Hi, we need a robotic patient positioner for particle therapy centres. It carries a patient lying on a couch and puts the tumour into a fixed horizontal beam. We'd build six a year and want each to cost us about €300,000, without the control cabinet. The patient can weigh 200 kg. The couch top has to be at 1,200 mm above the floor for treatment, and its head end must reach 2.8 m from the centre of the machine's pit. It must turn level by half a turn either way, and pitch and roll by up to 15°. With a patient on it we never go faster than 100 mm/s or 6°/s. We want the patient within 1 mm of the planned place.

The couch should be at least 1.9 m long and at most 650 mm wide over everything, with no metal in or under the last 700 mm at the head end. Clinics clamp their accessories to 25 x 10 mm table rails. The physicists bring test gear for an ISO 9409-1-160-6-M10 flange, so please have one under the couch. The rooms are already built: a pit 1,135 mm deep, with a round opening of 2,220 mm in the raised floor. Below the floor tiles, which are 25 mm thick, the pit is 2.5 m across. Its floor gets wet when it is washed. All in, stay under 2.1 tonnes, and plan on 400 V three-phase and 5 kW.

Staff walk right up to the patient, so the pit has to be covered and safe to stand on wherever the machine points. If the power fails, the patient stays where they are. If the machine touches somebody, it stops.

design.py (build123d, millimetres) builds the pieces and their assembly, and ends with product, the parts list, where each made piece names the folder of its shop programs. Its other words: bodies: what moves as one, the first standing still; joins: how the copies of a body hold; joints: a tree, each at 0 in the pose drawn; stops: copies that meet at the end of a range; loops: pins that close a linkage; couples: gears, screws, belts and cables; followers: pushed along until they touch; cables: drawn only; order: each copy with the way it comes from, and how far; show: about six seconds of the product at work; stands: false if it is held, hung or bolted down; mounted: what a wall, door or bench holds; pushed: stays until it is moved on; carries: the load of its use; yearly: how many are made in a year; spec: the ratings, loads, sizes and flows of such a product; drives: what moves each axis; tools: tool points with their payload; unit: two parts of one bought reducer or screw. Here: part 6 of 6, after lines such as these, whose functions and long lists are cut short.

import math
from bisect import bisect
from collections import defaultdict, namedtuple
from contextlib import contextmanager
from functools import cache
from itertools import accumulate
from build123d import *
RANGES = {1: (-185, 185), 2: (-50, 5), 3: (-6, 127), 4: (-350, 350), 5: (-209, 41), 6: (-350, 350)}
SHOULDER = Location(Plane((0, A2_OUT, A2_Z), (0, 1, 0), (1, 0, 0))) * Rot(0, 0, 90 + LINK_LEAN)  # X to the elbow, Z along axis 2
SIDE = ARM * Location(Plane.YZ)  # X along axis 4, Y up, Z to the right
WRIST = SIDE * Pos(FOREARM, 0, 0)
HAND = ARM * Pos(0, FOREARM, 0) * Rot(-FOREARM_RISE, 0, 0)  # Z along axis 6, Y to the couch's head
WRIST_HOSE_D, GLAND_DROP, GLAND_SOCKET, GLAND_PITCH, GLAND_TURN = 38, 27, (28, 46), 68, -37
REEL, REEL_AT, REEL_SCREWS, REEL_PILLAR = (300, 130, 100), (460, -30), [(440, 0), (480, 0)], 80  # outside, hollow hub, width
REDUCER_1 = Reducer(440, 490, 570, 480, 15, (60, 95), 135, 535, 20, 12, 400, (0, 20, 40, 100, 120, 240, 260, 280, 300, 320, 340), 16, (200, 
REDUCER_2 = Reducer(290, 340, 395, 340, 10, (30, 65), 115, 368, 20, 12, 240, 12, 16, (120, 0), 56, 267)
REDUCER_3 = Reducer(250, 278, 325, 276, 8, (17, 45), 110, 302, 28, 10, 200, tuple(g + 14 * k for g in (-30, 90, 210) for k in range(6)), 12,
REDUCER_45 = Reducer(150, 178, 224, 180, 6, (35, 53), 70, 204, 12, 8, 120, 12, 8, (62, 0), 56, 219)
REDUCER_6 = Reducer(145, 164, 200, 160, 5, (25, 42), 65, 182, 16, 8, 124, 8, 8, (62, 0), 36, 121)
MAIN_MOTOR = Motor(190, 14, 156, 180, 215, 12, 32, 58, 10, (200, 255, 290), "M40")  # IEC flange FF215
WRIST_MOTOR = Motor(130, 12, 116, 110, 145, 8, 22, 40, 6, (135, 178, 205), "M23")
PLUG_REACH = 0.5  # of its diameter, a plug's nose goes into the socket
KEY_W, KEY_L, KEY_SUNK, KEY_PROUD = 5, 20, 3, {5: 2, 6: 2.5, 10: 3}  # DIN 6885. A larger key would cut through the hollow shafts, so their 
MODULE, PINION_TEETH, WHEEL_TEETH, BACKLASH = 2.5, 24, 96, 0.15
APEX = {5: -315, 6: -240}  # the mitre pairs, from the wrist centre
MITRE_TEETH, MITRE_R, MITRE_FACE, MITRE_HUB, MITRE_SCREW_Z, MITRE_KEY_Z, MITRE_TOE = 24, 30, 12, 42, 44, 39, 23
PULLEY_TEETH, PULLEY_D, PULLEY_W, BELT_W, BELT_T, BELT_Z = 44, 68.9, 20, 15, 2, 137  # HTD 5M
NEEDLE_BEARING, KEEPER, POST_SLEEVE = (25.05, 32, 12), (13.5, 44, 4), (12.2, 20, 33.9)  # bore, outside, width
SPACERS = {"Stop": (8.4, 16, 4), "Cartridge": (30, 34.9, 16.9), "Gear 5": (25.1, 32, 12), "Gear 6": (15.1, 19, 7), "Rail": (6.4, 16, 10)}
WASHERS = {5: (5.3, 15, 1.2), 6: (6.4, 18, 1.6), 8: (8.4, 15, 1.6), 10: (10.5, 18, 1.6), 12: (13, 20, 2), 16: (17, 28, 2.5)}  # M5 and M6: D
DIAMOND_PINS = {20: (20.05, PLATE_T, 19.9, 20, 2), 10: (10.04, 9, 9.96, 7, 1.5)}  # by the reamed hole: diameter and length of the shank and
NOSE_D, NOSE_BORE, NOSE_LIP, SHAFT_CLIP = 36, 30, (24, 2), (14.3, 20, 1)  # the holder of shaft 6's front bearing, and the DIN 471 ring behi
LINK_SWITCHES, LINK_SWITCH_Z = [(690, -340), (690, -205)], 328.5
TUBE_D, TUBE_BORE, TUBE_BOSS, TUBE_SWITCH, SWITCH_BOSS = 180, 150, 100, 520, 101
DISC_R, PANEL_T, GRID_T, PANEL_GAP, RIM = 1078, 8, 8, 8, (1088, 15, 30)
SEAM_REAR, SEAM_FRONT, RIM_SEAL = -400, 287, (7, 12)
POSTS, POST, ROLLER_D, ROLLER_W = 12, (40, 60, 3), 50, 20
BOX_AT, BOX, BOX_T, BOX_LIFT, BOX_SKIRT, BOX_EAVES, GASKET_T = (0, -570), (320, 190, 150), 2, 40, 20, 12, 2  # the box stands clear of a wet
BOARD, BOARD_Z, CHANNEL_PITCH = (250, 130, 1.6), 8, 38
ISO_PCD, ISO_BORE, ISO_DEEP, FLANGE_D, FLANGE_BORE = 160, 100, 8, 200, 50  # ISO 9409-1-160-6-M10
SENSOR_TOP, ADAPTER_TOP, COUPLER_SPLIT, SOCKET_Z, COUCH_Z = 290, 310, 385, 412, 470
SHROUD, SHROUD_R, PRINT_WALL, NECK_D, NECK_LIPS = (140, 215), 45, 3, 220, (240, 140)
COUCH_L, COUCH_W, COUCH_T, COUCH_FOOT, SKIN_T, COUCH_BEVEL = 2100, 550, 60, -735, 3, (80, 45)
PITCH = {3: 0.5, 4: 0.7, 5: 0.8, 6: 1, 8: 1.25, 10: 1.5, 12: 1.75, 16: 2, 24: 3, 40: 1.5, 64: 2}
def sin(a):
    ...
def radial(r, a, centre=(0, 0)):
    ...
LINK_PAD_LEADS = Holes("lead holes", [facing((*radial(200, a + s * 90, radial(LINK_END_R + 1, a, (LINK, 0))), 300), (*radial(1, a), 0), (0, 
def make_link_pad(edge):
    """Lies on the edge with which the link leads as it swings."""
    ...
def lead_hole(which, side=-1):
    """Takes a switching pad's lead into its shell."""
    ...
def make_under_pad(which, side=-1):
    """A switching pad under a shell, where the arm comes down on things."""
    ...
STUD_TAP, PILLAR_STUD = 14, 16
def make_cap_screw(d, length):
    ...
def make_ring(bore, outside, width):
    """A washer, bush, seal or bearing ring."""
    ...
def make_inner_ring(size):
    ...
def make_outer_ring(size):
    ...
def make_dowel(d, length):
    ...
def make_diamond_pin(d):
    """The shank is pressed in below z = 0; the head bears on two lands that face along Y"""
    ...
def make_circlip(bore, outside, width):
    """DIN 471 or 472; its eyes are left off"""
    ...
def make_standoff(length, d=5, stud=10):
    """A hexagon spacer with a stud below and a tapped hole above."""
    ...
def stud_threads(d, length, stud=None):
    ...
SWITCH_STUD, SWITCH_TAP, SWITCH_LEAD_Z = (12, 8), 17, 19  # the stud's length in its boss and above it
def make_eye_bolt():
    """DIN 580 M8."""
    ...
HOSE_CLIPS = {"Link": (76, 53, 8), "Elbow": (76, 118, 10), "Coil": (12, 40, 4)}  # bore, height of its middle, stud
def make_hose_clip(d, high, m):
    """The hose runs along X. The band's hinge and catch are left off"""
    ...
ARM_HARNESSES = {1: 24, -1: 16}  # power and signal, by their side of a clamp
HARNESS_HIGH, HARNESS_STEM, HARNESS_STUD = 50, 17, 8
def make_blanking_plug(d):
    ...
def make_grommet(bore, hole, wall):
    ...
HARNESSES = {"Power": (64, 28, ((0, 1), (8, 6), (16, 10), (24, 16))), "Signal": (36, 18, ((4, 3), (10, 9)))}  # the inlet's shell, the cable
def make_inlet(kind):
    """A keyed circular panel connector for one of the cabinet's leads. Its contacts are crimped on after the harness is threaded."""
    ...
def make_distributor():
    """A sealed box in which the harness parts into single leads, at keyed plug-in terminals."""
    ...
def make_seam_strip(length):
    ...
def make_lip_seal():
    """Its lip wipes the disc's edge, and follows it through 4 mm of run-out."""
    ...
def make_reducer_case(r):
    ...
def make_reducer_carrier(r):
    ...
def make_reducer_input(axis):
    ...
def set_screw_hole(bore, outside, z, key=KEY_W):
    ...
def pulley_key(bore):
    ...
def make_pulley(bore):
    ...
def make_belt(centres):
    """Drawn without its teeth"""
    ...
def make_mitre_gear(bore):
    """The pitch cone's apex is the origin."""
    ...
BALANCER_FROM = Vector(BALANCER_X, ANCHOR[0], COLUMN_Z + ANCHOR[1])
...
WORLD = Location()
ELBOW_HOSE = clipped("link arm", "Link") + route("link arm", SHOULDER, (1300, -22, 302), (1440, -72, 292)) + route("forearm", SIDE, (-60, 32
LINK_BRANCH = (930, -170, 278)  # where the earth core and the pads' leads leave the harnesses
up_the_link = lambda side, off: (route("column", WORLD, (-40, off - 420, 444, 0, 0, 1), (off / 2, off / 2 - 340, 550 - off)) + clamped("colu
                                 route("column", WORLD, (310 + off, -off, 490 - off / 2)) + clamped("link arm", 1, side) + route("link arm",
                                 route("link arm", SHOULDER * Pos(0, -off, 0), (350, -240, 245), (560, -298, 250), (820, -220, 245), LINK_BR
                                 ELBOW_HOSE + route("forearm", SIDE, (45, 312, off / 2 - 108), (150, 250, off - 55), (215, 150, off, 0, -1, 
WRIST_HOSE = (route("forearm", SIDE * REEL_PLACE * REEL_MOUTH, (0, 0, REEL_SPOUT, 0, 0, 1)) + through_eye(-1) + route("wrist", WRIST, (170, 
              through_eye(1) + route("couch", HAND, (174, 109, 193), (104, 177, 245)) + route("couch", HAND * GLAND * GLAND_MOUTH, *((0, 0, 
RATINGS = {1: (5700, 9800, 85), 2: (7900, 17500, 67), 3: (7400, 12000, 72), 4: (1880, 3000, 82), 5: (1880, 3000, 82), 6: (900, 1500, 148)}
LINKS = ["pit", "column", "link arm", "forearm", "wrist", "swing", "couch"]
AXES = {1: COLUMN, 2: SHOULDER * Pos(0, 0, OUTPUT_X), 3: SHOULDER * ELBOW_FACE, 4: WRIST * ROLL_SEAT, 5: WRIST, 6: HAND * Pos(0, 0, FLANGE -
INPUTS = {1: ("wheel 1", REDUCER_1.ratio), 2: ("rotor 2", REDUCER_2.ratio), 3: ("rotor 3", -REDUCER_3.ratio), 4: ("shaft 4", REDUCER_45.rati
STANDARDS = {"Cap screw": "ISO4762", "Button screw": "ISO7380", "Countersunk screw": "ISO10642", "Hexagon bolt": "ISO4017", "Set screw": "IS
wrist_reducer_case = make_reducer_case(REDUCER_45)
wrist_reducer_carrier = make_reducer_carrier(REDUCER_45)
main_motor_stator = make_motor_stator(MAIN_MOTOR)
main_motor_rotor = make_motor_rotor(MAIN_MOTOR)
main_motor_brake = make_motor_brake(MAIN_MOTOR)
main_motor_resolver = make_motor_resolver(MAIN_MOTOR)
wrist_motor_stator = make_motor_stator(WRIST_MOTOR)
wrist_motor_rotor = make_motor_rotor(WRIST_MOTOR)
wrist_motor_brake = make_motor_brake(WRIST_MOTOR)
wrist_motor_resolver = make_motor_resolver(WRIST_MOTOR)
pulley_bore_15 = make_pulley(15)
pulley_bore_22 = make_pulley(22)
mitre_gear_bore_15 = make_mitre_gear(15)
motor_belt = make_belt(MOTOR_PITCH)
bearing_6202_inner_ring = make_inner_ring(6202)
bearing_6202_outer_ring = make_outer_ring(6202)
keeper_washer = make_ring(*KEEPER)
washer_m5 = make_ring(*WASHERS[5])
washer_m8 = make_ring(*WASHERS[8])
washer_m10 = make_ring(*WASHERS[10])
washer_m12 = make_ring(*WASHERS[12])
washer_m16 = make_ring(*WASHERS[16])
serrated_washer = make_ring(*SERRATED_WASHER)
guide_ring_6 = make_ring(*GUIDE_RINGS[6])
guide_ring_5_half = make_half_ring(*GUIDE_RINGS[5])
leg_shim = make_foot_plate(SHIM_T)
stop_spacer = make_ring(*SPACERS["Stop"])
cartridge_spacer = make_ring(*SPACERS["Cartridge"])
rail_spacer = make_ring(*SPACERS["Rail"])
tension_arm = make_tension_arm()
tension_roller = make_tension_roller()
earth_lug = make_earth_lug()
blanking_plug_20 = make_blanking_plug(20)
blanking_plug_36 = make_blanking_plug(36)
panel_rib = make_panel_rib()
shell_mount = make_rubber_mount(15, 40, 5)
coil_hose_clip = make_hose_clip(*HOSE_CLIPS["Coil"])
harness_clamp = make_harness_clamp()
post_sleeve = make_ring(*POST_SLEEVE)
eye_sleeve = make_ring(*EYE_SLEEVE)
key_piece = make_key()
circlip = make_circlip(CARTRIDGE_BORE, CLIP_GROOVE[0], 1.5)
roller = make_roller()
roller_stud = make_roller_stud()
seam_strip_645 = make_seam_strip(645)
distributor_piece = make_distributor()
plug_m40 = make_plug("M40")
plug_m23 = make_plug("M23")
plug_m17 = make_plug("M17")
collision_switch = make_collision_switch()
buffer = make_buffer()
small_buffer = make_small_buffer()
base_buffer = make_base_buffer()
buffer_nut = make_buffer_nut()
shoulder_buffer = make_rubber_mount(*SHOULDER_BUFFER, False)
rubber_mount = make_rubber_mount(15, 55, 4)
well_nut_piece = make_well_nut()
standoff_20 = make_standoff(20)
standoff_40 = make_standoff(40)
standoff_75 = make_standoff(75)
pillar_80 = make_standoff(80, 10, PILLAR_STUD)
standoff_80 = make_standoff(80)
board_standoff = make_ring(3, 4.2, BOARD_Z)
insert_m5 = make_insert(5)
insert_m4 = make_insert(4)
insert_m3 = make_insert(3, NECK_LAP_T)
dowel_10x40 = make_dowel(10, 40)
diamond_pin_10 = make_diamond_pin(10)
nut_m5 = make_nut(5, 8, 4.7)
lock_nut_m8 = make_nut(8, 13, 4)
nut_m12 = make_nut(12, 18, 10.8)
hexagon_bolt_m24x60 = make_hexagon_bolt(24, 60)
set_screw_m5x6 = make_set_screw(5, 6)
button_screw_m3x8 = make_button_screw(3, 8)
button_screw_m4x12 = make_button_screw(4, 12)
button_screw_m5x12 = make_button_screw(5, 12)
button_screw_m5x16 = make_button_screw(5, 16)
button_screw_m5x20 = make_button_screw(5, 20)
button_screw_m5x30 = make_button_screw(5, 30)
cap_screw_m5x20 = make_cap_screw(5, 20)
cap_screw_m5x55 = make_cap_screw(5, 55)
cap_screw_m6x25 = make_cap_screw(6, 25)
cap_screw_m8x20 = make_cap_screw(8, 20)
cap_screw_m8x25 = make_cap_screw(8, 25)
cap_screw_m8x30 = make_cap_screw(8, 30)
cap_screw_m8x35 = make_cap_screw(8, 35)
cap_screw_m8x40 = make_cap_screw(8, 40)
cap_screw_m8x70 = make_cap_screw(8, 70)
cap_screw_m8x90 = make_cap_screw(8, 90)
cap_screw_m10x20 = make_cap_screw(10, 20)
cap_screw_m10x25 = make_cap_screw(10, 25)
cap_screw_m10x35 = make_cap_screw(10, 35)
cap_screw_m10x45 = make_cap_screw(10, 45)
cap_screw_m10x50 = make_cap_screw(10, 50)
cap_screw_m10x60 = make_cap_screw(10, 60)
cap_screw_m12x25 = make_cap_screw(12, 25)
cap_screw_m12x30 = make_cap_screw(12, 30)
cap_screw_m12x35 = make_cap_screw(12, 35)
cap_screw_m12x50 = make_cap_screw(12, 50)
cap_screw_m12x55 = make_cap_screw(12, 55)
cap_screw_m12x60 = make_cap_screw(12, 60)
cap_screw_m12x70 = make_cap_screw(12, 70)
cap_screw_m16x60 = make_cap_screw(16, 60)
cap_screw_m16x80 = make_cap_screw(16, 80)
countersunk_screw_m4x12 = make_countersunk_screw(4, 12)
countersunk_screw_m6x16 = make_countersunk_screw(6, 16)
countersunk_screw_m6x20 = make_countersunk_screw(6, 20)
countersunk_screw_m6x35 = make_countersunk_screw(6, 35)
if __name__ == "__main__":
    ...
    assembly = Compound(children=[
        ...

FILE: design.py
        PLACES["Reducer 3 carrier"][0] * make_reducer_carrier(REDUCER_3),  # Reducer 3 carrier-1
        *[at * wrist_reducer_case for at in PLACES["Wrist reducer case"]],  # Wrist reducer case
        *[at * wrist_reducer_carrier for at in PLACES["Wrist reducer carrier"]],  # Wrist reducer carrier
        PLACES["Reducer 6 case"][0] * make_reducer_case(REDUCER_6),  # Reducer 6 case-1
        PLACES["Reducer 6 carrier"][0] * make_reducer_carrier(REDUCER_6),  # Reducer 6 carrier-1
        PLACES["Reducer 1 input"][0] * make_reducer_input(1),  # Reducer 1 input-1
        PLACES["Reducer 2 input"][0] * make_reducer_input(2),  # Reducer 2 input-1
        PLACES["Reducer 3 input"][0] * make_reducer_input(3),  # Reducer 3 input-1
        PLACES["Reducer 4 input"][0] * make_reducer_input(4),  # Reducer 4 input-1
        PLACES["Reducer 5 input"][0] * make_reducer_input(5),  # Reducer 5 input-1
        PLACES["Reducer 6 input"][0] * make_reducer_input(6),  # Reducer 6 input-1
        *[at * main_motor_stator for at in PLACES["Main motor stator"]],  # Main motor stator
        *[at * main_motor_rotor for at in PLACES["Main motor rotor"]],  # Main motor rotor
        *[at * main_motor_brake for at in PLACES["Main motor brake"]],  # Main motor brake
        *[at * main_motor_resolver for at in PLACES["Main motor resolver"]],  # Main motor resolver
        *[at * wrist_motor_stator for at in PLACES["Wrist motor stator"]],  # Wrist motor stator
        *[at * wrist_motor_rotor for at in PLACES["Wrist motor rotor"]],  # Wrist motor rotor
        *[at * wrist_motor_brake for at in PLACES["Wrist motor brake"]],  # Wrist motor brake
        *[at * wrist_motor_resolver for at in PLACES["Wrist motor resolver"]],  # Wrist motor resolver
        PLACES["Balancer cylinder"][0] * make_balancer_cylinder(),  # Balancer cylinder-1
        PLACES["Balancer rod"][0] * make_balancer_rod(),  # Balancer rod-1
        *[at * pulley_bore_15 for at in PLACES["Pulley bore 15"]],  # Pulley bore 15
        *[at * pulley_bore_22 for at in PLACES["Pulley bore 22"]],  # Pulley bore 22
        PLACES["Pulley bore 25"][0] * make_pulley(25),  # Pulley bore 25-1
        PLACES["Pulley bore 40"][0] * make_pulley(40),  # Pulley bore 40-1
        *[at * mitre_gear_bore_15 for at in PLACES["Mitre gear bore 15"]],  # Mitre gear bore 15
        PLACES["Mitre gear bore 25"][0] * make_mitre_gear(25),  # Mitre gear bore 25-1
        *[at * motor_belt for at in PLACES["Motor belt"]],  # Motor belt
        PLACES["Wrist belt 5"][0] * make_belt(-APEX[5]),  # Wrist belt 5-1
        PLACES["Wrist belt 6"][0] * make_belt(-APEX[6]),  # Wrist belt 6-1
        *[at * bearing_6202_inner_ring for at in PLACES["Bearing 6202 inner ring"]],  # Bearing 6202 inner ring
        *[at * bearing_6202_outer_ring for at in PLACES["Bearing 6202 outer ring"]],  # Bearing 6202 outer ring
        PLACES["Bearing 6305 inner ring"][0] * make_inner_ring(6305),  # Bearing 6305 inner ring-1
        PLACES["Bearing 6305 outer ring"][0] * make_outer_ring(6305),  # Bearing 6305 outer ring-1
        PLACES["Bearing 6902 inner ring"][0] * make_inner_ring(6902),  # Bearing 6902 inner ring-1
        PLACES["Bearing 6902 outer ring"][0] * make_outer_ring(6902),  # Bearing 6902 outer ring-1
        PLACES["Bearing 6908 inner ring"][0] * make_inner_ring(6908),  # Bearing 6908 inner ring-1
        PLACES["Bearing 6908 outer ring"][0] * make_outer_ring(6908),  # Bearing 6908 outer ring-1
        PLACES["Bearing 61820 inner ring"][0] * make_inner_ring(61820),  # Bearing 61820 inner ring-1
        PLACES["Bearing 61820 outer ring"][0] * make_outer_ring(61820),  # Bearing 61820 outer ring-1
        PLACES["Needle bearing"][0] * make_ring(*NEEDLE_BEARING),  # Needle bearing-1
        *[at * keeper_washer for at in PLACES["Keeper washer"]],  # Keeper washer
        *[at * washer_m5 for at in PLACES["Washer M5"]],  # Washer M5
        PLACES["Washer M6"][0] * make_ring(*WASHERS[6]),  # Washer M6-1
        *[at * washer_m8 for at in PLACES["Washer M8"]],  # Washer M8
        *[at * washer_m10 for at in PLACES["Washer M10"]],  # Washer M10
        *[at * washer_m12 for at in PLACES["Washer M12"]],  # Washer M12
        *[at * washer_m16 for at in PLACES["Washer M16"]],  # Washer M16
        *[at * serrated_washer for at in PLACES["Serrated washer"]],  # Serrated washer
        *[at * guide_ring_6 for at in PLACES["Guide ring 6"]],  # Guide ring 6
        *[at * guide_ring_5_half for at in PLACES["Guide ring 5 half"]],  # Guide ring 5 half
        *[at * leg_shim for at in PLACES["Leg shim"]],  # Leg shim
        PLACES["Belt guard end"][0] * make_belt_guard(5, True),  # Belt guard end-1
        *[at * stop_spacer for at in PLACES["Stop spacer"]],  # Stop spacer
        *[at * cartridge_spacer for at in PLACES["Cartridge spacer"]],  # Cartridge spacer
        PLACES["Gear 5 spacer"][0] * make_ring(*SPACERS["Gear 5"]),  # Gear 5 spacer-1
        PLACES["Gear 6 spacer"][0] * make_ring(*SPACERS["Gear 6"]),  # Gear 6 spacer-1
        *[at * rail_spacer for at in PLACES["Rail spacer"]],  # Rail spacer
        *[at * tension_arm for at in PLACES["Tension arm"]],  # Tension arm
        *[at * tension_roller for at in PLACES["Tension roller"]],  # Tension roller
        *[at * earth_lug for at in PLACES["Earth lug"]],  # Earth lug
        *[at * blanking_plug_20 for at in PLACES["Blanking plug 20"]],  # Blanking plug 20
        PLACES["Blanking plug 30"][0] * make_blanking_plug(30),  # Blanking plug 30-1
        *[at * blanking_plug_36 for at in PLACES["Blanking plug 36"]],  # Blanking plug 36
        *[at * panel_rib for at in PLACES["Panel rib"]],  # Panel rib
        *[at * shell_mount for at in PLACES["Shell mount"]],  # Shell mount
        PLACES["Belt guard 5"][0] * make_belt_guard(5),  # Belt guard 5-1
        PLACES["Belt guard 6"][0] * make_belt_guard(6),  # Belt guard 6-1
        PLACES["Link hose clip"][0] * make_hose_clip(*HOSE_CLIPS["Link"]),  # Link hose clip-1
        PLACES["Elbow hose clip"][0] * make_hose_clip(*HOSE_CLIPS["Elbow"]),  # Elbow hose clip-1
        PLACES["Hose reel"][0] * make_hose_reel(),  # Hose reel-1
        PLACES["Hose gland"][0] * make_hose_gland(),  # Hose gland-1
        *[at * coil_hose_clip for at in PLACES["Coil hose clip"]],  # Coil hose clip
        *[at * harness_clamp for at in PLACES["Harness clamp"]],  # Harness clamp
        *[at * post_sleeve for at in PLACES["Post sleeve"]],  # Post sleeve
        *[at * eye_sleeve for at in PLACES["Eye sleeve"]],  # Eye sleeve
        *[at * key_piece for at in PLACES["Key"]],  # Key
        *[at * circlip for at in PLACES["Circlip"]],  # Circlip
        PLACES["Shaft circlip"][0] * make_circlip(*SHAFT_CLIP),  # Shaft circlip-1
        *[at * roller for at in PLACES["Roller"]],  # Roller
        *[at * roller_stud for at in PLACES["Roller stud"]],  # Roller stud
        PLACES["Seam strip 380"][0] * make_seam_strip(380),  # Seam strip 380-1
        PLACES["Seam strip 440"][0] * make_seam_strip(440),  # Seam strip 440-1
        *[at * seam_strip_645 for at in PLACES["Seam strip 645"]],  # Seam strip 645
        PLACES["Seam strip 1530"][0] * make_seam_strip(1530),  # Seam strip 1530-1
        PLACES["Inner rim seal"][0] * make_lip_seal(),  # Inner rim seal-1
        PLACES["Outer rim seal"][0] * make_ring(2 * sum(RIM[:2]), 2 * (sum(RIM[:2]) + RIM_SEAL[0]), RIM_SEAL[1]),  # Outer rim seal-1
        PLACES["Load sensor"][0] * make_load_sensor(),  # Load sensor-1
        PLACES["Sensor amplifier"][0] * make_distributor(),  # Sensor amplifier-1
        PLACES["Coupler head"][0] * make_coupler_head(),  # Coupler head-1
        PLACES["Coupler plate"][0] * make_coupler_plate(),  # Coupler plate-1
        PLACES["Coupler clevis"][0] * make_coupler_clevis(),  # Coupler clevis-1
        PLACES["Coupler lever"][0] * make_coupler_lever(),  # Coupler lever-1
        PLACES["Coupler rod"][0] * make_coupler_rod(),  # Coupler rod-1
        *[at * distributor_piece for at in PLACES["Distributor"]],  # Distributor
        PLACES["Power inlet"][0] * make_inlet("Power"),  # Power inlet-1
        PLACES["Signal inlet"][0] * make_inlet("Signal"),  # Signal inlet-1
        *[at * plug_m40 for at in PLACES["Plug M40"]],  # Plug M40
        *[at * plug_m23 for at in PLACES["Plug M23"]],  # Plug M23
        *[at * plug_m17 for at in PLACES["Plug M17"]],  # Plug M17
        *[at * collision_switch for at in PLACES["Collision switch"]],  # Collision switch
        PLACES["Link front pad"][0] * make_link_pad("front"),  # Link front pad-1
        PLACES["Link back pad"][0] * make_link_pad("back"),  # Link back pad-1
        PLACES["Housing pad"][0] * make_under_pad("housing"),  # Housing pad-1
        PLACES["Forearm pad"][0] * make_under_pad("forearm"),  # Forearm pad-1
        PLACES["Right wrist pad"][0] * make_under_pad("wrist", 1),  # Right wrist pad-1
        PLACES["Left wrist pad"][0] * make_under_pad("wrist"),  # Left wrist pad-1
        PLACES["Box gasket"][0] * make_box_gasket(),  # Box gasket-1
        PLACES["Power grommet"][0] * make_grommet(HARNESSES["Power"][1], HARNESSES["Power"][1] + 2 * GROMMET_WALL, BOX_T),  # Power grommet-1
        PLACES["Signal grommet"][0] * make_grommet(HARNESSES["Signal"][1], HARNESSES["Signal"][1] + 2 * GROMMET_WALL, BOX_T),  # Signal grommet-1
        PLACES["Hose grommet"][0] * make_grommet(18, 22, ADAPTER_T),  # Hose grommet-1
        *[at * buffer for at in PLACES["Buffer"]],  # Buffer
        *[at * small_buffer for at in PLACES["Small buffer"]],  # Small buffer
        *[at * base_buffer for at in PLACES["Base buffer"]],  # Base buffer
        *[at * buffer_nut for at in PLACES["Buffer nut"]],  # Buffer nut
        *[at * shoulder_buffer for at in PLACES["Shoulder buffer"]],  # Shoulder buffer
        PLACES["Eye bolt"][0] * make_eye_bolt(),  # Eye bolt-1
        *[at * rubber_mount for at in PLACES["Rubber mount"]],  # Rubber mount
        *[at * well_nut_piece for at in PLACES["Well nut"]],  # Well nut
        *[at * standoff_20 for at in PLACES["Standoff 20"]],  # Standoff 20
        *[at * standoff_40 for at in PLACES["Standoff 40"]],  # Standoff 40
        PLACES["Standoff 60"][0] * make_standoff(60),  # Standoff 60-1
        *[at * standoff_80 for at in PLACES["Standoff 80"]],  # Standoff 80
        *[at * standoff_75 for at in PLACES["Standoff 75"]],  # Standoff 75
        PLACES["Pillar 60"][0] * make_standoff(60, 10, PILLAR_STUD),  # Pillar 60-1
        *[at * pillar_80 for at in PLACES["Pillar 80"]],  # Pillar 80
        *[at * board_standoff for at in PLACES["Board standoff"]],  # Board standoff
        *[at * insert_m5 for at in PLACES["Insert M5"]],  # Insert M5
        *[at * insert_m4 for at in PLACES["Insert M4"]],  # Insert M4
        *[at * insert_m3 for at in PLACES["Insert M3"]],  # Insert M3
        *[at * dowel_10x40 for at in PLACES["Dowel 10x40"]],  # Dowel 10x40
        PLACES["Dowel 20x50"][0] * make_dowel(20, 50),  # Dowel 20x50-1
        PLACES["Diamond pin 20"][0] * make_diamond_pin(20),  # Diamond pin 20-1
        *[at * diamond_pin_10 for at in PLACES["Diamond pin 10"]],  # Diamond pin 10
        *[at * nut_m5 for at in PLACES["Nut M5"]],  # Nut M5
        *[at * lock_nut_m8 for at in PLACES["Lock nut M8"]],  # Lock nut M8
        *[at * nut_m12 for at in PLACES["Nut M12"]],  # Nut M12
        *[at * hexagon_bolt_m24x60 for at in PLACES["Hexagon bolt M24x60"]],  # Hexagon bolt M24x60
        *[at * set_screw_m5x6 for at in PLACES["Set screw M5x6"]],  # Set screw M5x6
        *[at * button_screw_m3x8 for at in PLACES["Button screw M3x8"]],  # Button screw M3x8
        *[at * button_screw_m4x12 for at in PLACES["Button screw M4x12"]],  # Button screw M4x12
        *[at * button_screw_m5x12 for at in PLACES["Button screw M5x12"]],  # Button screw M5x12
        *[at * button_screw_m5x16 for at in PLACES["Button screw M5x16"]],  # Button screw M5x16

        *[at * button_screw_m5x20 for at in PLACES["Button screw M5x20"]],  # Button screw M5x20
        *[at * button_screw_m5x30 for at in PLACES["Button screw M5x30"]],  # Button screw M5x30
        *[at * cap_screw_m5x20 for at in PLACES["Cap screw M5x20"]],  # Cap screw M5x20
        *[at * cap_screw_m5x55 for at in PLACES["Cap screw M5x55"]],  # Cap screw M5x55
        PLACES["Cap screw M6x16"][0] * make_cap_screw(6, 16),  # Cap screw M6x16-1
        *[at * cap_screw_m6x25 for at in PLACES["Cap screw M6x25"]],  # Cap screw M6x25
        *[at * cap_screw_m8x20 for at in PLACES["Cap screw M8x20"]],  # Cap screw M8x20
        *[at * cap_screw_m8x25 for at in PLACES["Cap screw M8x25"]],  # Cap screw M8x25
        *[at * cap_screw_m8x30 for at in PLACES["Cap screw M8x30"]],  # Cap screw M8x30
        *[at * cap_screw_m8x35 for at in PLACES["Cap screw M8x35"]],  # Cap screw M8x35
        *[at * cap_screw_m8x40 for at in PLACES["Cap screw M8x40"]],  # Cap screw M8x40
        *[at * cap_screw_m8x70 for at in PLACES["Cap screw M8x70"]],  # Cap screw M8x70
        *[at * cap_screw_m8x90 for at in PLACES["Cap screw M8x90"]],  # Cap screw M8x90
        *[at * cap_screw_m10x20 for at in PLACES["Cap screw M10x20"]],  # Cap screw M10x20
        *[at * cap_screw_m10x25 for at in PLACES["Cap screw M10x25"]],  # Cap screw M10x25
        *[at * cap_screw_m10x35 for at in PLACES["Cap screw M10x35"]],  # Cap screw M10x35
        *[at * cap_screw_m10x45 for at in PLACES["Cap screw M10x45"]],  # Cap screw M10x45
        *[at * cap_screw_m10x50 for at in PLACES["Cap screw M10x50"]],  # Cap screw M10x50
        *[at * cap_screw_m10x60 for at in PLACES["Cap screw M10x60"]],  # Cap screw M10x60
        *[at * cap_screw_m12x25 for at in PLACES["Cap screw M12x25"]],  # Cap screw M12x25
        *[at * cap_screw_m12x30 for at in PLACES["Cap screw M12x30"]],  # Cap screw M12x30
        *[at * cap_screw_m12x35 for at in PLACES["Cap screw M12x35"]],  # Cap screw M12x35
        *[at * cap_screw_m12x50 for at in PLACES["Cap screw M12x50"]],  # Cap screw M12x50
        *[at * cap_screw_m12x55 for at in PLACES["Cap screw M12x55"]],  # Cap screw M12x55
        *[at * cap_screw_m12x60 for at in PLACES["Cap screw M12x60"]],  # Cap screw M12x60
        *[at * cap_screw_m12x70 for at in PLACES["Cap screw M12x70"]],  # Cap screw M12x70
        *[at * cap_screw_m16x60 for at in PLACES["Cap screw M16x60"]],  # Cap screw M16x60
        *[at * cap_screw_m16x80 for at in PLACES["Cap screw M16x80"]],  # Cap screw M16x80
        *[at * countersunk_screw_m4x12 for at in PLACES["Countersunk screw M4x12"]],  # Countersunk screw M4x12
        *[at * countersunk_screw_m6x16 for at in PLACES["Countersunk screw M6x16"]],  # Countersunk screw M6x16
        *[at * countersunk_screw_m6x20 for at in PLACES["Countersunk screw M6x20"]],  # Countersunk screw M6x20
        *[at * countersunk_screw_m6x35 for at in PLACES["Countersunk screw M6x35"]],  # Countersunk screw M6x35
    ])

product = plain({
    "name": "Robotic patient positioner for particle therapy",
    "yearly": 6,
    "pieces": {
        **made("cast iron", CASTING, "Base"),
        **made("ductile iron", CASTING, "Column"),
        **made("aluminium A356", CASTING, "Link arm", "Arm housing", "Forearm tube", "Wrist fork", "Swing housing"),
        **made("mild steel S235", FRAME, "Foundation plate", "Foot plate", "Post", "Post head", "Leg", "Cross beam", "Side beam", "Spine beam", "Disc grid", "Trunk bridge", "Trunk outrigger"),
        **made("structural steel S355", FRAME, "Stop plate", "Stop rail", "Stop yoke", "Shoulder stop", "Buffer plate"),
        **made("mild steel S235", PANEL, "Pit rim"),
        **made("steel DC01", CASTING, "Connector box", "Box lid"),
        **made("case-hardening steel 16MnCr5", "steel", "Wheel", "Pinion"),
        **made("alloy steel 42CrMo4", STEEL, "Balancer pin", "Stop pin", "Column stop pin", "Mitre shaft"),
        **made("alloy steel 42CrMo4", "steel", "Drive shaft 4", "Drive shaft 6"),
        **made("case-hardening steel 16MnCr5", "steel", "Drive shaft 5"),
        **made("steel C45", STEEL, "Trunnion", "Tool flange", "Bearing cartridge", "Stop pawl", "Pawl keeper"),
        **made("aluminium 6061-T6", "aluminium", "Cable tube", "Trunk clamp", "Motor spacer", "Nose holder"),
        **made("aluminium 6061-T6", COVER, "Slot filler"),
        **made("aluminium 6061-T6", CASTING, "Adapter plate"),
        **made("aluminium 7075-T6", CASTING, "Stop block", "Fold stop"),
        **made("aluminium 6061-T6", "black paint", "Couch socket"),
        **made("aluminium 5052-H32", PANEL, *(f"Floor panel {which}" for which in PANELS)),
        **made("aluminium 5052-H32", COVER, "Front shield", "Front shield rib", "Shield gusset", "Fork lid", "Right hood strip", "Left hood strip", "Corner strip", "Ramp strip", "Nose strip"),
        **made("stainless steel 304", "stainless steel", "Side rail", "Panel latch"),
        **made("ABS", COVER, "Right hood", "Left hood", "Right hood cheek", "Left hood cheek", "Ramp", "Link outer shell", "Link inner shell", "Upper housing shell", "Lower housing shell", "Left housing shell", "Elbow motor cap",
               "Right forearm shell", "Left forearm shell", "Right wrist shell", "Left wrist shell"),
        **made("ABS", "#5f6062 paint", "Motor cap"),
        **made("aluminium 5052-H32", "#9aa6b8 paint", "Grey panel", "Rear shield", "Rear shield rib"),
        **made("aluminium 5052-H32", "aluminium", "Panel rib", "Panel foot", "Cap ring"),
        **made("ABS", "grey plastic", "Hood rib"),
        **made("PA12", COVER, "Neck shroud", "Rear shroud", "Front shroud", "Front box", "Hose guard", "Hose clamp", "Left hose clamp", "Belt guard 5", "Belt guard 6", "Belt guard end", "Wrist seam tie", "Housing seam tie", "Neck seam tie"),
        **made("phenolic laminate", "#18181a paint", "Couch shell"),
        **made("foam", "foam", "Leg core", "Head core"),
        **made("FR4", "green plastic", "Resolver board"),
        **{name: {"bought": f"{STANDARDS[kind]} {size}", "finish": PANEL if size == "M6x16" else "zinc steel"} for name in PLACES for kind, _, size in [name.rpartition(" ")] if kind in STANDARDS},
        **{f"Diamond pin {d}": bought(f"hardened diamond locating pin, ground to order: shank {tight} x {length}, head {head} x {high}", "bearing steel 100Cr6", "steel", g) for (d, (tight, length, head, high, _)), g in zip(DIAMOND_PINS.items(), (87, 8))},
        "Board standoff": {"bought": "STANDOFF M3x8"},
        **{f"Insert M{d}": {"bought": f"INSERT M{d}x{length}"} for d, length in ((3, NECK_LAP_T), (4, 8), (5, 8))},
        **{f"Bearing {size} {ring} ring": {"bought": f"BEARING {size}"} for size in (6202, 6902) for ring in ("inner", "outer")},
        **{f"Bearing {size} {ring} ring": bought(f"sealed ball bearing {size}-2RS", "bearing steel 100Cr6", "steel", g) for size, pair in ((6305, (80, 150)), (6908, (45, 65)), (61820, (130, 180))) for ring, g in zip(("inner", "outer"), pair)},
        **reducer_pieces("Reducer 1", [1], REDUCER_1, "hollow", (52, 95, 13)),
        **reducer_pieces("Reducer 2", [2], REDUCER_2, "two-stage", (34, 63, 3)),
        **reducer_pieces("Reducer 3", [3], REDUCER_3, "two-stage", (14, 40, 3)),
        **reducer_pieces("Wrist reducer", [4, 5], REDUCER_45, "hollow", (5, 8, 1)),
        **reducer_pieces("Reducer 6", [6], REDUCER_6, "flat", (3, 6.5, 0.5)),
        **motor_pieces("Main motor", MAIN_MOTOR, MAIN_SERVO, (17000, 7500, 4000, 1500)),
        **motor_pieces("Wrist motor", WRIST_MOTOR, WRIST_SERVO, (5000, 2300, 1300, 600)),
        **{f"Pulley bore {d}": bought(f"timing pulley HTD 44-5M-15, finish-bored {d} with keyway {pulley_key(d)} to order", "aluminium 6061-T6", "aluminium", 210 - 2 * d, set_screw_hole(d, PULLEY_D, 0, pulley_key(d))) for d in (15, 22, 25, 40)},
        **{f"Mitre gear bore {d}": bought(f"hardened mitre gear, module 2.5, 24 teeth, finish-bored {d} with keyway {KEY_W} to order", "steel C45", "steel", 350, set_screw_hole(d, MITRE_HUB, MITRE_SCREW_Z)) for d in (15, 25)},
        **{name: bought(f"timing belt HTD {length}-5M-15", "rubber CR", BLACK, length // 17) for name, length in (("Motor belt", 520), ("Wrist belt 5", 850), ("Wrist belt 6", 700))},
        **{f"Standoff {length}": bought(f"hexagon spacer M5 x {length}, male and female", "free-cutting steel 11SMnPb30", "zinc steel", round(0.67 * length), threads=stud_threads(5, length)) for length in (20, 40, 60, 75, 80)},
        **{f"Pillar {length}": bought(f"hexagon spacer M10 x {length}, male and female", "free-cutting steel 11SMnPb30", "zinc steel", round(2.8 * length), threads=stud_threads(10, length, PILLAR_STUD)) for length in (60, 80)},
        "Balancer cylinder": bought(COUNTERBALANCE, "steel C45", "black paint", 42000),
        "Balancer rod": bought(COUNTERBALANCE, "steel C45", "chrome", 9800),
        "Roller stud": bought(TRACK_ROLLER, "steel C45", "steel", 150, threads=[{"male": True, "d": 12, "pitch": PITCH[12], "from": (0, 0, -34), "to": (0, 0, -54)}]),
        "Roller": bought(TRACK_ROLLER, "PA6", "black plastic", 240),
        "Outer rim seal": bought("EPDM joint strip 7 x 12, cut from the roll", "rubber EPDM", BLACK, 670),
        "Inner rim seal": bought("EPDM lip seal 10 x 12, cut from the roll", "rubber EPDM", BLACK, 450),
        "Nose wiper": bought("EPDM wiper profile 12 x 12, cut from the roll", "rubber EPDM", BLACK, 30),
        "Box gasket": bought("EPDM edge sealing profile for 2 mm sheet, cut from the roll", "rubber EPDM", BLACK, 55),
        **{f"Seam strip {length}": bought(f"EPDM joint strip 8 x 8, {length} long", "rubber EPDM", BLACK, length // 14) for *_, length in SEAM_STRIPS},
        "Coupling sleeve": bought("rigid keyed shaft coupling, bores 22 and 15", "steel C45", STEEL, 560, SLEEVE_SCREW),
        "Key": bought("parallel key DIN 6885 A 5 x 5 x 20", "steel C45", "steel", 4),
        "Circlip": bought("circlip DIN 472 35 x 1.5", "spring steel", STEEL, 4, flexible=True),
        "Shaft circlip": bought("circlip DIN 471 15 x 1", "spring steel", STEEL, 1, flexible=True),
        **{f"Washer M{m}": bought(f"washer DIN 9021 M{m}", "mild steel S235", "zinc steel", g) for m, g in ((5, 1.5), (6, 3))},
        "Serrated washer": bought("serrated washer DIN 6798 A M5", "spring steel", "zinc steel", 0.3),
        **{f"Washer M{m}": bought(f"hardened washer ISO 7092 M{m}", "steel C45", "zinc steel", g) for m, g in ((8, 1.5), (10, 2), (12, 3), (16, 8))},
        **{f"{which} spacer": bought("spacer ring {} x {} x {}".format(*sizes), "stainless steel 304", "stainless steel", g) for (which, sizes), g in zip(SPACERS.items(), (5, 33, 29, 6, 13))},
        "Leg shim": bought("peelable laminated shim 140 x 70 x 2", "stainless steel 304", "stainless steel", 150),
        "Eye bolt": bought("eye bolt DIN 580 M8", "steel C45", "zinc steel", 50, threads=[{"male": True, "d": 8, "pitch": PITCH[8], "from": (0, 0, 0), "to": (0, 0, -13)}]),
        **{name: bought("carbon fibre plate 3 mm, two thirds of its plies lengthwise, cut to size", "carbon fibre", "#18181a paint", g) for name, g in (("Couch skin", 5350), ("Couch underskin", 5150))},
        **{f"{which} pad": bought("pressure-sensitive switching pad 6 mm, cut to shape, 24 V 1 A, two normally closed contacts that open at 30 N", "rubber EPDM", COVER, g)
           for which, g in (("Link front", 500), ("Link back", 500), ("Housing", 180), ("Forearm", 230), ("Right wrist", 220), ("Left wrist", 220))},
        "Guide ring 5 half": bought("resin-bonded fabric guide ring 25 x 28 x 20, in halves", "phenolic laminate", "brown plastic", 1.6),
        "Guide ring 6": bought("bronze-filled PTFE bearing tape 20 x 0.8, cut from the roll", "PTFE", "bronze", 1, flexible=True),
        "Tension arm": bought(TENSIONER, "steel C45", STEEL, 150),
        "Tension roller": bought(TENSIONER, "bearing steel 100Cr6", "steel", 85),
        **{f"{which} hose clip": bought(f"conduit holder {d}, on a stem with an M{m} stud", "stainless steel 304", "stainless steel", g, threads=stud_threads(m, 0)[:1]) for (which, (d, _, m)), g in zip(HOSE_CLIPS.items(), (140, 380, 25))},
        "Harness clamp": bought("twin clamp DIN 3015-3 for cables of 24 and 16, on a steel stem with an M8 stud", "PA6", "black plastic", 160, threads=stud_threads(HARNESS_STUD, 0)[:1]),
        "Earth lug": bought("ring terminal M5, 6 mm2", "copper", "chrome", 3),
        **{f"Blanking plug {d}": bought(f"blanking plug for a hole of {d}", "rubber EPDM", BLACK, d // 6) for d in (20, 30, 36)},
        "Post sleeve": bought("spacer sleeve 12 x 20 x 34", "mild steel S235", "steel", 52),
        "Eye sleeve": bought("spacer sleeve 10.5 x 15 x 8", "steel C45", "zinc steel", 6),
        "Keeper washer": bought("washer DIN 440 R M12", "mild steel S235", "zinc steel", 43),
        "Needle bearing": bought("drawn cup needle bearing HK 2512", "bearing steel 100Cr6", "steel", 20),
        "Rubber mount": bought("rubber mount 15 x 55, M4 stud and nut", "rubber NR", BLACK, 14, threads=stud_threads(4, 55)),
        "Shell mount": bought("rubber mount 15 x 40, M5 stud and nut", "rubber NR", BLACK, 12, threads=stud_threads(5, 40)),
        "Buffer": bought("polyurethane buffer 60 x 36 x 30, 95 Shore A, 6.5 kN/mm, with a hardened 10 mm striking plate and two pegs", "TPU", BLACK, 230),
        "Base buffer": bought(f"hydraulic safety shock absorber M64 x 2, stroke {BUFFER_STROKE}, 6800 J, orifices for 26 t at 0.5 m/s, with return spring and end stop", "steel C45", STEEL, 3700,
                              threads=[{"male": True, "d": BASE_BUFFER[0], "pitch": PITCH[BASE_BUFFER[0]], "from": (0, 0, 0), "to": (0, 0, BASE_BUFFER[1])}]),
        "Buffer nut": bought("slotted lock nut M64 x 2, {} x {}".format(*BUFFER_NUT), "steel C45", STEEL, 95,
                             threads=[{"male": False, "d": BASE_BUFFER[0], "pitch": PITCH[BASE_BUFFER[0]], "from": (0, 0, 0), "to": (0, 0, BUFFER_NUT[1])}]),
        "Shoulder buffer": bought("polyurethane buffer 100 x 50, 95 Shore A, 9.4 kN/mm, on a steel plate with an M12 stud", "TPU", BLACK, 640, threads=stud_threads(SHOULDER_BUFFER[2], 0)[:1]),
        "Small buffer": bought("polyurethane wedge buffer 80 x 42 x 25, 95 Shore A, on a 3 mm steel plate with two pegs", "TPU", BLACK, 170),
        "Well nut": bought("well nut M4", "rubber EPDM", BLACK, 1, threads=[{"male": False, "d": 4, "pitch": PITCH[4], "from": (0, 0, 0), "to": (0, 0, -13)}]),
        **{f"{kind} grommet": bought(f"sealing cable grommet {d} in {d + 2 * GROMMET_WALL}", "rubber EPDM", BLACK, d // 4) for kind, (_, d, _) in HARNESSES.items()},
        "Hose reel": bought(f"spring reel without slip ring for corrugated conduit {WRIST_HOSE_D}, pulling 25 to 40 N over 1600 mm", "PA6-GF30", COVER, 3800),
        "Hose gland": bought(f"flanged gland for corrugated conduit {WRIST_HOSE_D}, with strain relief for its lead", "PA6", "black plastic", 45),
        "Hose grommet": bought("long-necked cable grommet 18 in 22", "rubber EPDM", BLACK, 5),
        "Power inlet": bought("keyed circular panel connector IP67, shell 64, 33 crimp contacts, 630 V 60 A", "aluminium 6061-T6", "zinc steel", 380),
        "Signal inlet": bought("keyed circular panel connector IP67, shell 36, 12 crimp contacts, 60 V 5 A", "aluminium 6061-T6", "zinc steel", 120),
        "Plug M40": bought("keyed M40 motor plug 630 V 70 A, screw-locked", "brass C360", "chrome", 450, threads=[{"male": True, "d": 40, "pitch": PITCH[40], "from": (0, 0, 0), "to": (0, 0, -PLUG_REACH * 40)}]),
        "Plug M23": bought("keyed M23 motor plug 630 V 30 A", "brass C360", "chrome", 110),
        "Plug M17": bought("keyed M17 resolver plug 60 V 3 A", "brass C360", "chrome", 55),
        "Distributor": bought("harness distributor IP65 with keyed plug-in terminals 630 V 60 A, and a screened chamber for signals", "PA6-GF30", "black plastic", 480),
        "Sensor amplifier": bought("potted strain gauge amplifier 24 V 3 W", "PA6-GF30", "black plastic", 480),
        "Collision switch": bought("plunger switch 24 V 1 A, two normally closed contacts that open after 0.5 of its 6 mm travel, M8 adjusting stud", "PA6-GF30", "red plastic", 25,
                                   threads=[{"male": True, "d": 8, "pitch": PITCH[8], "from": (0, 0, SWITCH_STUD[1]), "to": (0, 0, -SWITCH_STUD[0])}]),
        "Load sensor": bought("six-axis force and torque sensor 10 kN 3 kNm, flange ISO 9409-1-160", "aluminium 7075-T6", "aluminium", 6000, SENSOR_TAPS),
        "Coupler head": bought(COUPLER, "aluminium 7075-T6", "aluminium", 7500),
        "Coupler plate": bought(COUPLER, "aluminium 7075-T6", "aluminium", 4200, COUPLER_TAPS),
        "Coupler clevis": bought(COUPLER, "aluminium 7075-T6", "black paint", 180),
        "Coupler lever": bought(COUPLER, "PA6-GF30", "black plastic", 260),
        "Coupler rod": bought(COUPLER, "stainless steel 304", "chrome", 130),
    },
    "bodies": BODIES,
    "joins": JOINS,
    "joints": [
        *(hinge(f"axis {k}", LINKS[k - 1], at, LINKS[k], range=RANGES[k]) for k, at in AXES.items()),
        hinge("wheel 1", "column", COLUMN),
        *(hinge(f"rotor {k}", "column" if k < 3 else "forearm", MOTORS[k]) for k in range(1, 6)),
        hinge("shaft 4", "forearm", AXES[4]),
        hinge("input 5", "wrist", WRIST),
        # Shafts 5 and 6 run in the forearm too; that axis 4 disturbs axes 5 and 6, and axis 5 axis 6, is left to the controller
        *(hinge(body, "swing" if body in ("idler 6", "input 6") else "wrist", at) for body, at in SPINDLES.items()),
        hinge("balancer", "column", BALANCER),
        {"name": "balancer rod", "type": "slide", "on": "balancer", "moves": "balancer rod", "at": BALANCER_FROM, "axis": Plane(BALANCER).x_dir, "range": [-25, 180]},
        *(hinge(f"roller {k + 1}", "pit", at) for k, at in enumerate(PLACES["Roller"])),
        *(hinge(f"tension roller {axis}", "wrist", at) for axis, at in zip(BELT_SIDES, PLACES["Tension roller"])),
        {"name": "stop pawl", "type": "slide", "on": "pit", "moves": "stop pawl", "at": PAWL_AT.position, "axis": RIGHT, "range": (-PAWL_TRAVEL, PAWL_TRAVEL)},
        hinge("coupler lever", "couch", HAND * LEVER, range=(0, 90), holds_by=["Coupler lever-1", "Coupler clevis-1"]),
    ],
    "stops": [{"joint": "stop pawl", "at": s * PAWL_TRAVEL, "between": ["Stop pawl-1", f"Base buffer-{k}"]} for k, s in ((1, -1), (2, 1))],
    "followers": [{"joint": "stop pawl", "between": ["Stop pawl-1", "Column stop pin-1"], "pushed": True}],
    "loops": [{"between": ["balancer rod", "link arm"], "at": BALANCER_TO, "axis": RIGHT}],
    "couples": [
        *({"follows": body, "drive": f"axis {k}", "ratio": ratio, "between": REDUCERS[k][:0:-1], "unit": True} for k, (body, ratio) in INPUTS.items()),
        {"follows": "rotor 1", "drive": "wheel 1", "ratio": WHEEL_TEETH / PINION_TEETH, "between": ["Pinion-1", "Wheel-1"]},
        *({"follows": a, "drive": b, "between": [PULLEYS[a], PULLEYS[b]], "belt": belt} if belt else {"follows": a, "drive": b, "ratio": -1, "between": [MITRES[a], MITRES[b]]} for a, b, belt in (
            ("rotor 4", "shaft 4", "Motor belt-1"), ("cross shaft 5", "input 5", "Wrist belt 5-1"), ("shaft 5", "cross shaft 5", None), ("rotor 5", "shaft 5", "Motor belt-2"),
            ("idler 6", "input 6", None), ("cross shaft 6", "idler 6", "Wrist belt 6-1"), ("rotor 6", "cross shaft 6", None))),
    ],
    # Motor 6 also turns with axis 5
    "drives": [{"joint": f"axis {k}", "by": DRIVEN_BY[k], "rated": rated, "peak": peak, "speed": speed, "brake": True, **({"with": "axis 4"} if k > 4 else {})} for k, (rated, peak, speed) in RATINGS.items()],
    "tools": [{"on": "Couch skin-1", "at": (COUCH * Pos(0, COUCH_FOOT + COUCH_L / 2, COUCH_T)).position, "payload_kg": 200}],

    # The controller, its six servo drives, the contactors and the stop buttons are in a cabinet of their own; its two leads end at the inlets.
    # 400 V three-phase from the drives, 21 A (46 A for 3 s) to each of motors 1 to 3 over 4 mm2 and 70 A plugs, and 6 A (12 A) to each of 4 to 6 over 1.5 mm2 and 30 A plugs: power inlet, power harness, distributors, orange leads.
    # Each drive guards its motor against overload by current and time. The six thermistors run in series, on a pair of cores in the orange leads, to a trip relay in the cabinet.
    # Earth: from the power inlet to a lug in the box, and in the harness to lugs on the column, link arm and arm housing and to each motor.
    # 24 V, 6 A from the cabinet's brake outputs to the six spring brakes: a pair of cores in each orange lead. A stop button opens the contactors and drops the brakes.
    # 24 V, 1 A from the cabinet's battery-backed supply: signal inlet, resolver board (J1), which makes its own 12, 5 and 3.3 V.
    # Resolvers 1 to 6: green leads, distributors, signal harness, J4 to J9. Each has its own converter; the drives get all six angles 8000 times a second over RS-422 (J1).
    # Each axis is mastered once at its gauge seat. The board counts the motors' turns from there, also with the mains off, and keeps the counts in its memory.
    # Four collision switches and six switching pads, each with two contacts, in two loops: black leads, signal harness, J2, and on through J1 to the cabinet's two stop relays.
    # Each loop has its own source, a pulsed 24 V test output of the cabinet's safety relay (J1), and the two pulse in turn: a short to the other loop or to 24 V stops the drives.
    # Every core of the loops has its own earthed screen, so a crushed lead shorts its test output before it can bridge a contact. Either controller on the board opens both loops by its relay.
    # Load sensor: its amplifier, then 24 V and RS-485 through the wrist hose and its reel to the forearm's distributor, signal harness, J3.
    # Both trunk harnesses are robot cables rated for a torsion of 360 degrees a metre each way. They are clamped with axis 1 in mid-range, untwisted and with 5 of slack.
    "cables": [
        cable(HARNESSES["Power"][1], POWER, route("pit", BOX_PLACE * INLETS["Power"], (0, 0, -22, 0, 0, -1)), through_axis_1(-1)),
        cable(10, SIGNAL, route("pit", BOX_PLACE * INLETS["Signal"], (0, 0, -22, 0, 0, -1)), route("pit", BOX_PLACE, (*BOARD_PLUGS["cabinet"], BOARD_Z + 4, 0, 0, -1))),
        cable(HARNESSES["Signal"][1], SIGNAL, route("pit", BOX_PLACE, (*BOARD_PLUGS["harness"], BOARD_Z + 4, 0, 0, 1)), through_axis_1(1)),
        *motor_leads(1, "column", WORLD, lambda s: [(-95 + 9 * s, -400, 444, 0, 0, 1), (-115 + 14 * s, -320, 535), (-150 - 20 * s, -165, 565)]),
        *motor_leads(2, "column", WORLD, lambda s: [(-58 + 9 * s, -400, 444, 0, 0, 1), (-100 + 9 * s, -280, 700), (-115 + 9 * s, -130, 790), (-60 + 9 * s, 110, 785 + 20 * s), (-75, 215, 775 + 20 * s)]),
        cable(ARM_HARNESSES[1], POWER, up_the_link(1, 0)),
        cable(ARM_HARNESSES[-1], SIGNAL, up_the_link(-1, 24)),
        cable(76, HOSE, ELBOW_HOSE),
        *motor_leads(3, "forearm", SIDE, lambda s: [(250 - 7 * s, 122, -45, 0, 0, -1), (190 - 9 * s, 95 + 10 * s, -115), (112, 55 + 22 * s, -175)]),
        *motor_leads(4, "forearm", SIDE, lambda s: [(228, 132 + 7 * s, -45, 0, 0, -1), (85, 176, -128 + 6 * s), (-70, 172, -128 + 6 * s), (-132 - 7 * s, 60, -112), (-160 - 7 * s, -95 + 15 * s, -92)]),
        *motor_leads(5, "forearm", SIDE, lambda s: [(204, 132 + 7 * s, -45, 0, 0, -1), (90, 205 + 7 * s, -100), (-90, 205 + 7 * s, -96), (-195, 165 + 16 * s, -86)]),
        *motor_leads(6, "forearm", SIDE, lambda s: [(216, 132 + 7 * s, -45, 0, 0, -1), (90, 178 + 7 * s, -104), (-85, 176 + 7 * s, -102), (-195, 75 + 8 * s, -104), (-275, 15 + 20 * s, -86)]),
        *(cable(5, BLACK, route("link arm", SHOULDER, (560, -322, 258, 0, 0, 1), (605, (y - 298) / 2, 335), (x - 16, y, LINK_SWITCH_Z + SWITCH_LEAD_Z, 1, 0, 0))) for x, y in LINK_SWITCHES),
        *(cable(5, BLACK, route("forearm", SIDE, (275, 130, 25 * s, 1, 0, 0), (345, 126, 42 * s), (455, 85, 85 * s), (TUBE_SWITCH, 16, (SWITCH_BOSS + SWITCH_LEAD_Z) * s, 0, -1, 0))) for s in (-1, 1)),
        *(pad_lead("link arm", SHOULDER, hole, (1000, y, 305), (LINK_BRANCH[0], LINK_BRANCH[1] - 24, LINK_BRANCH[2] + 6)) for hole, y in zip(LINK_PAD_LEADS.places, (-215, -20))),
        pad_lead("forearm", SIDE, lead_hole("housing").places[0], (60, -190, -50), (190, -60, -122), (255, 60, -112), (268, 112, -45, 0, 0, 1)),
        pad_lead("forearm", SIDE, lead_hole("forearm").places[0], (450, -70, -95), (450, 30, -116), (410, 110, -60), (345, 136, -14), (275, 140, -8, -1, 0, 0)),
        *(pad_lead("wrist", WRIST, lead_hole("wrist", s).places[0], (-315, -110, 15 * s), (*(FORK_CLIP * Pos(12, 0, HOSE_CLIPS["Coil"][1])).position, -1, 0, 0)) for s in (-1, 1)),
        # A coiled lead crosses axis 4 inside the cuff, and stretches to four times its length.
        cable(12, BLACK, clipped("forearm", "Coil"), route("forearm", SIDE, (858, -112, -60)), clipped("wrist", "Coil", 1)),
        cable(5, BLACK, route("forearm", SIDE, (*(TUBE_CLIP * Pos(-12, 0, HOSE_CLIPS["Coil"][1])).position, -1, 0, 0), (710, -75, 90), (690, 30, 114), (600, 104, 56), (520, 118, 44), (345, 136, 10), (275, 140, 8, -1, 0, 0))),
        cable(6, BLACK, route("forearm", SIDE, (275, 122, -36, 1, 0, 0), (345, 118, -62), (420, 72, -98), (REEL_AT[0], 36, -135, 0, 0, -1), (REEL_AT[0], 36, REEL_PLACE.position.Z, 0, 0, -1))),
        cable(6, BLACK, WRIST_HOSE, route("couch", HAND, (*HOSE_ENTRY, SENSOR_TOP, 0, 0, 1), (*HOSE_ENTRY, ADAPTER_TOP + 4, 0, 0, 1), (30, 340, ADAPTER_TOP + 36, 0, 1, 0))),
        cable(WRIST_HOSE_D, HOSE, WRIST_HOSE),
        cable(5, BLACK, route("couch", HAND, (0, FLANGE_D / 2, 272, 0, 1, 0), (-68, 235, 266), (*LEAD_ENTRY, SENSOR_TOP, 0, 0, 1), (*LEAD_ENTRY, ADAPTER_TOP + 4, 0, 0, 1), (-20, 340, ADAPTER_TOP + 36, 0, 1, 0))),
        earth_lead("pit", 0, (62, -3, 75, 0, 1, 0), (58, 22, 52), (45, 2, 14)),
        *(earth_lead(body, k, (-22, 0, 46, 0, 0, 1), (5, 0, 66), (38, 0, 28)) for k, body in ((1, "column"), (2, "forearm"))),
        earth_lead("link arm", 3, tuple((LINK_EARTH.inverse() * Pos(LINK_BRANCH)).position), (110, -90, 50), (50, -8, 14)),
        cable(7, BLACK, route("forearm", SIDE, (340, 153, 0), (600, 152, 0), (900, 149, 0))),
        cable(7, BLACK, route("wrist", WRIST, (-390, 148, 0), (-345, 152, 0), (-306, 157, 0))),
        *(cable(6, BLACK, route("wrist", WRIST, *((x, y, s * z) for x, y, z in line))) for s in (-1, 1) for line in (
            [(-305, 157, 0), (-303, 151, 52), (-297, 141, 90), (-250, 132, 124), (-174, 130, 138), (-80, 126, 142), (8, 119, 142), (71, 106, 137), (112, 81, 129)],
            [(-252, 161, 0), (-246, 156, 55), (-215, 147, 101), (-150, 138, 125), (0, 129, 125), (71, 112, 125)])),
        cable(6, BLACK, route("couch", HAND, *((*radial(NECK_D / 2 + 3, a), sum(NECK_LIPS) / 2 + NECK_SLANT * NECK_D / 2 * sin(a) + 5) for a in range(95, 446, 35)))),
    ],
    "order": STEPS[0],
    "show": [
        {"move": {"axis 1": 30, "axis 2": -15, "axis 3": 15, "axis 6": -90}, "seconds": 1.2},
        {"move": {"axis 2": -48, "axis 3": 24, "axis 5": 24}, "seconds": 1.3},
        {"move": {"axis 1": -25, "axis 2": -10, "axis 3": 14, "axis 5": -4, "axis 6": -60}, "seconds": 1.7},
        {"move": {"axis 4": 12, "axis 5": -12, "axis 6": 25}, "seconds": 1},
        {"move": {f"axis {k}": 0 for k in AXES}, "seconds": 1},
    ],
    "carries": [{"on": ["Couch skin-1"], "newtons": 2000}],
    "stands": False,
    # Grouted level and anchored to the pit's floor; the anchors are left off
    "mounted": ["Foundation plate-1", *(f"Foot plate-{k + 1}" for k in range(POSTS))],
    "spec": {"grams": 1800000, "volts": 400, "watts": 5000},
})
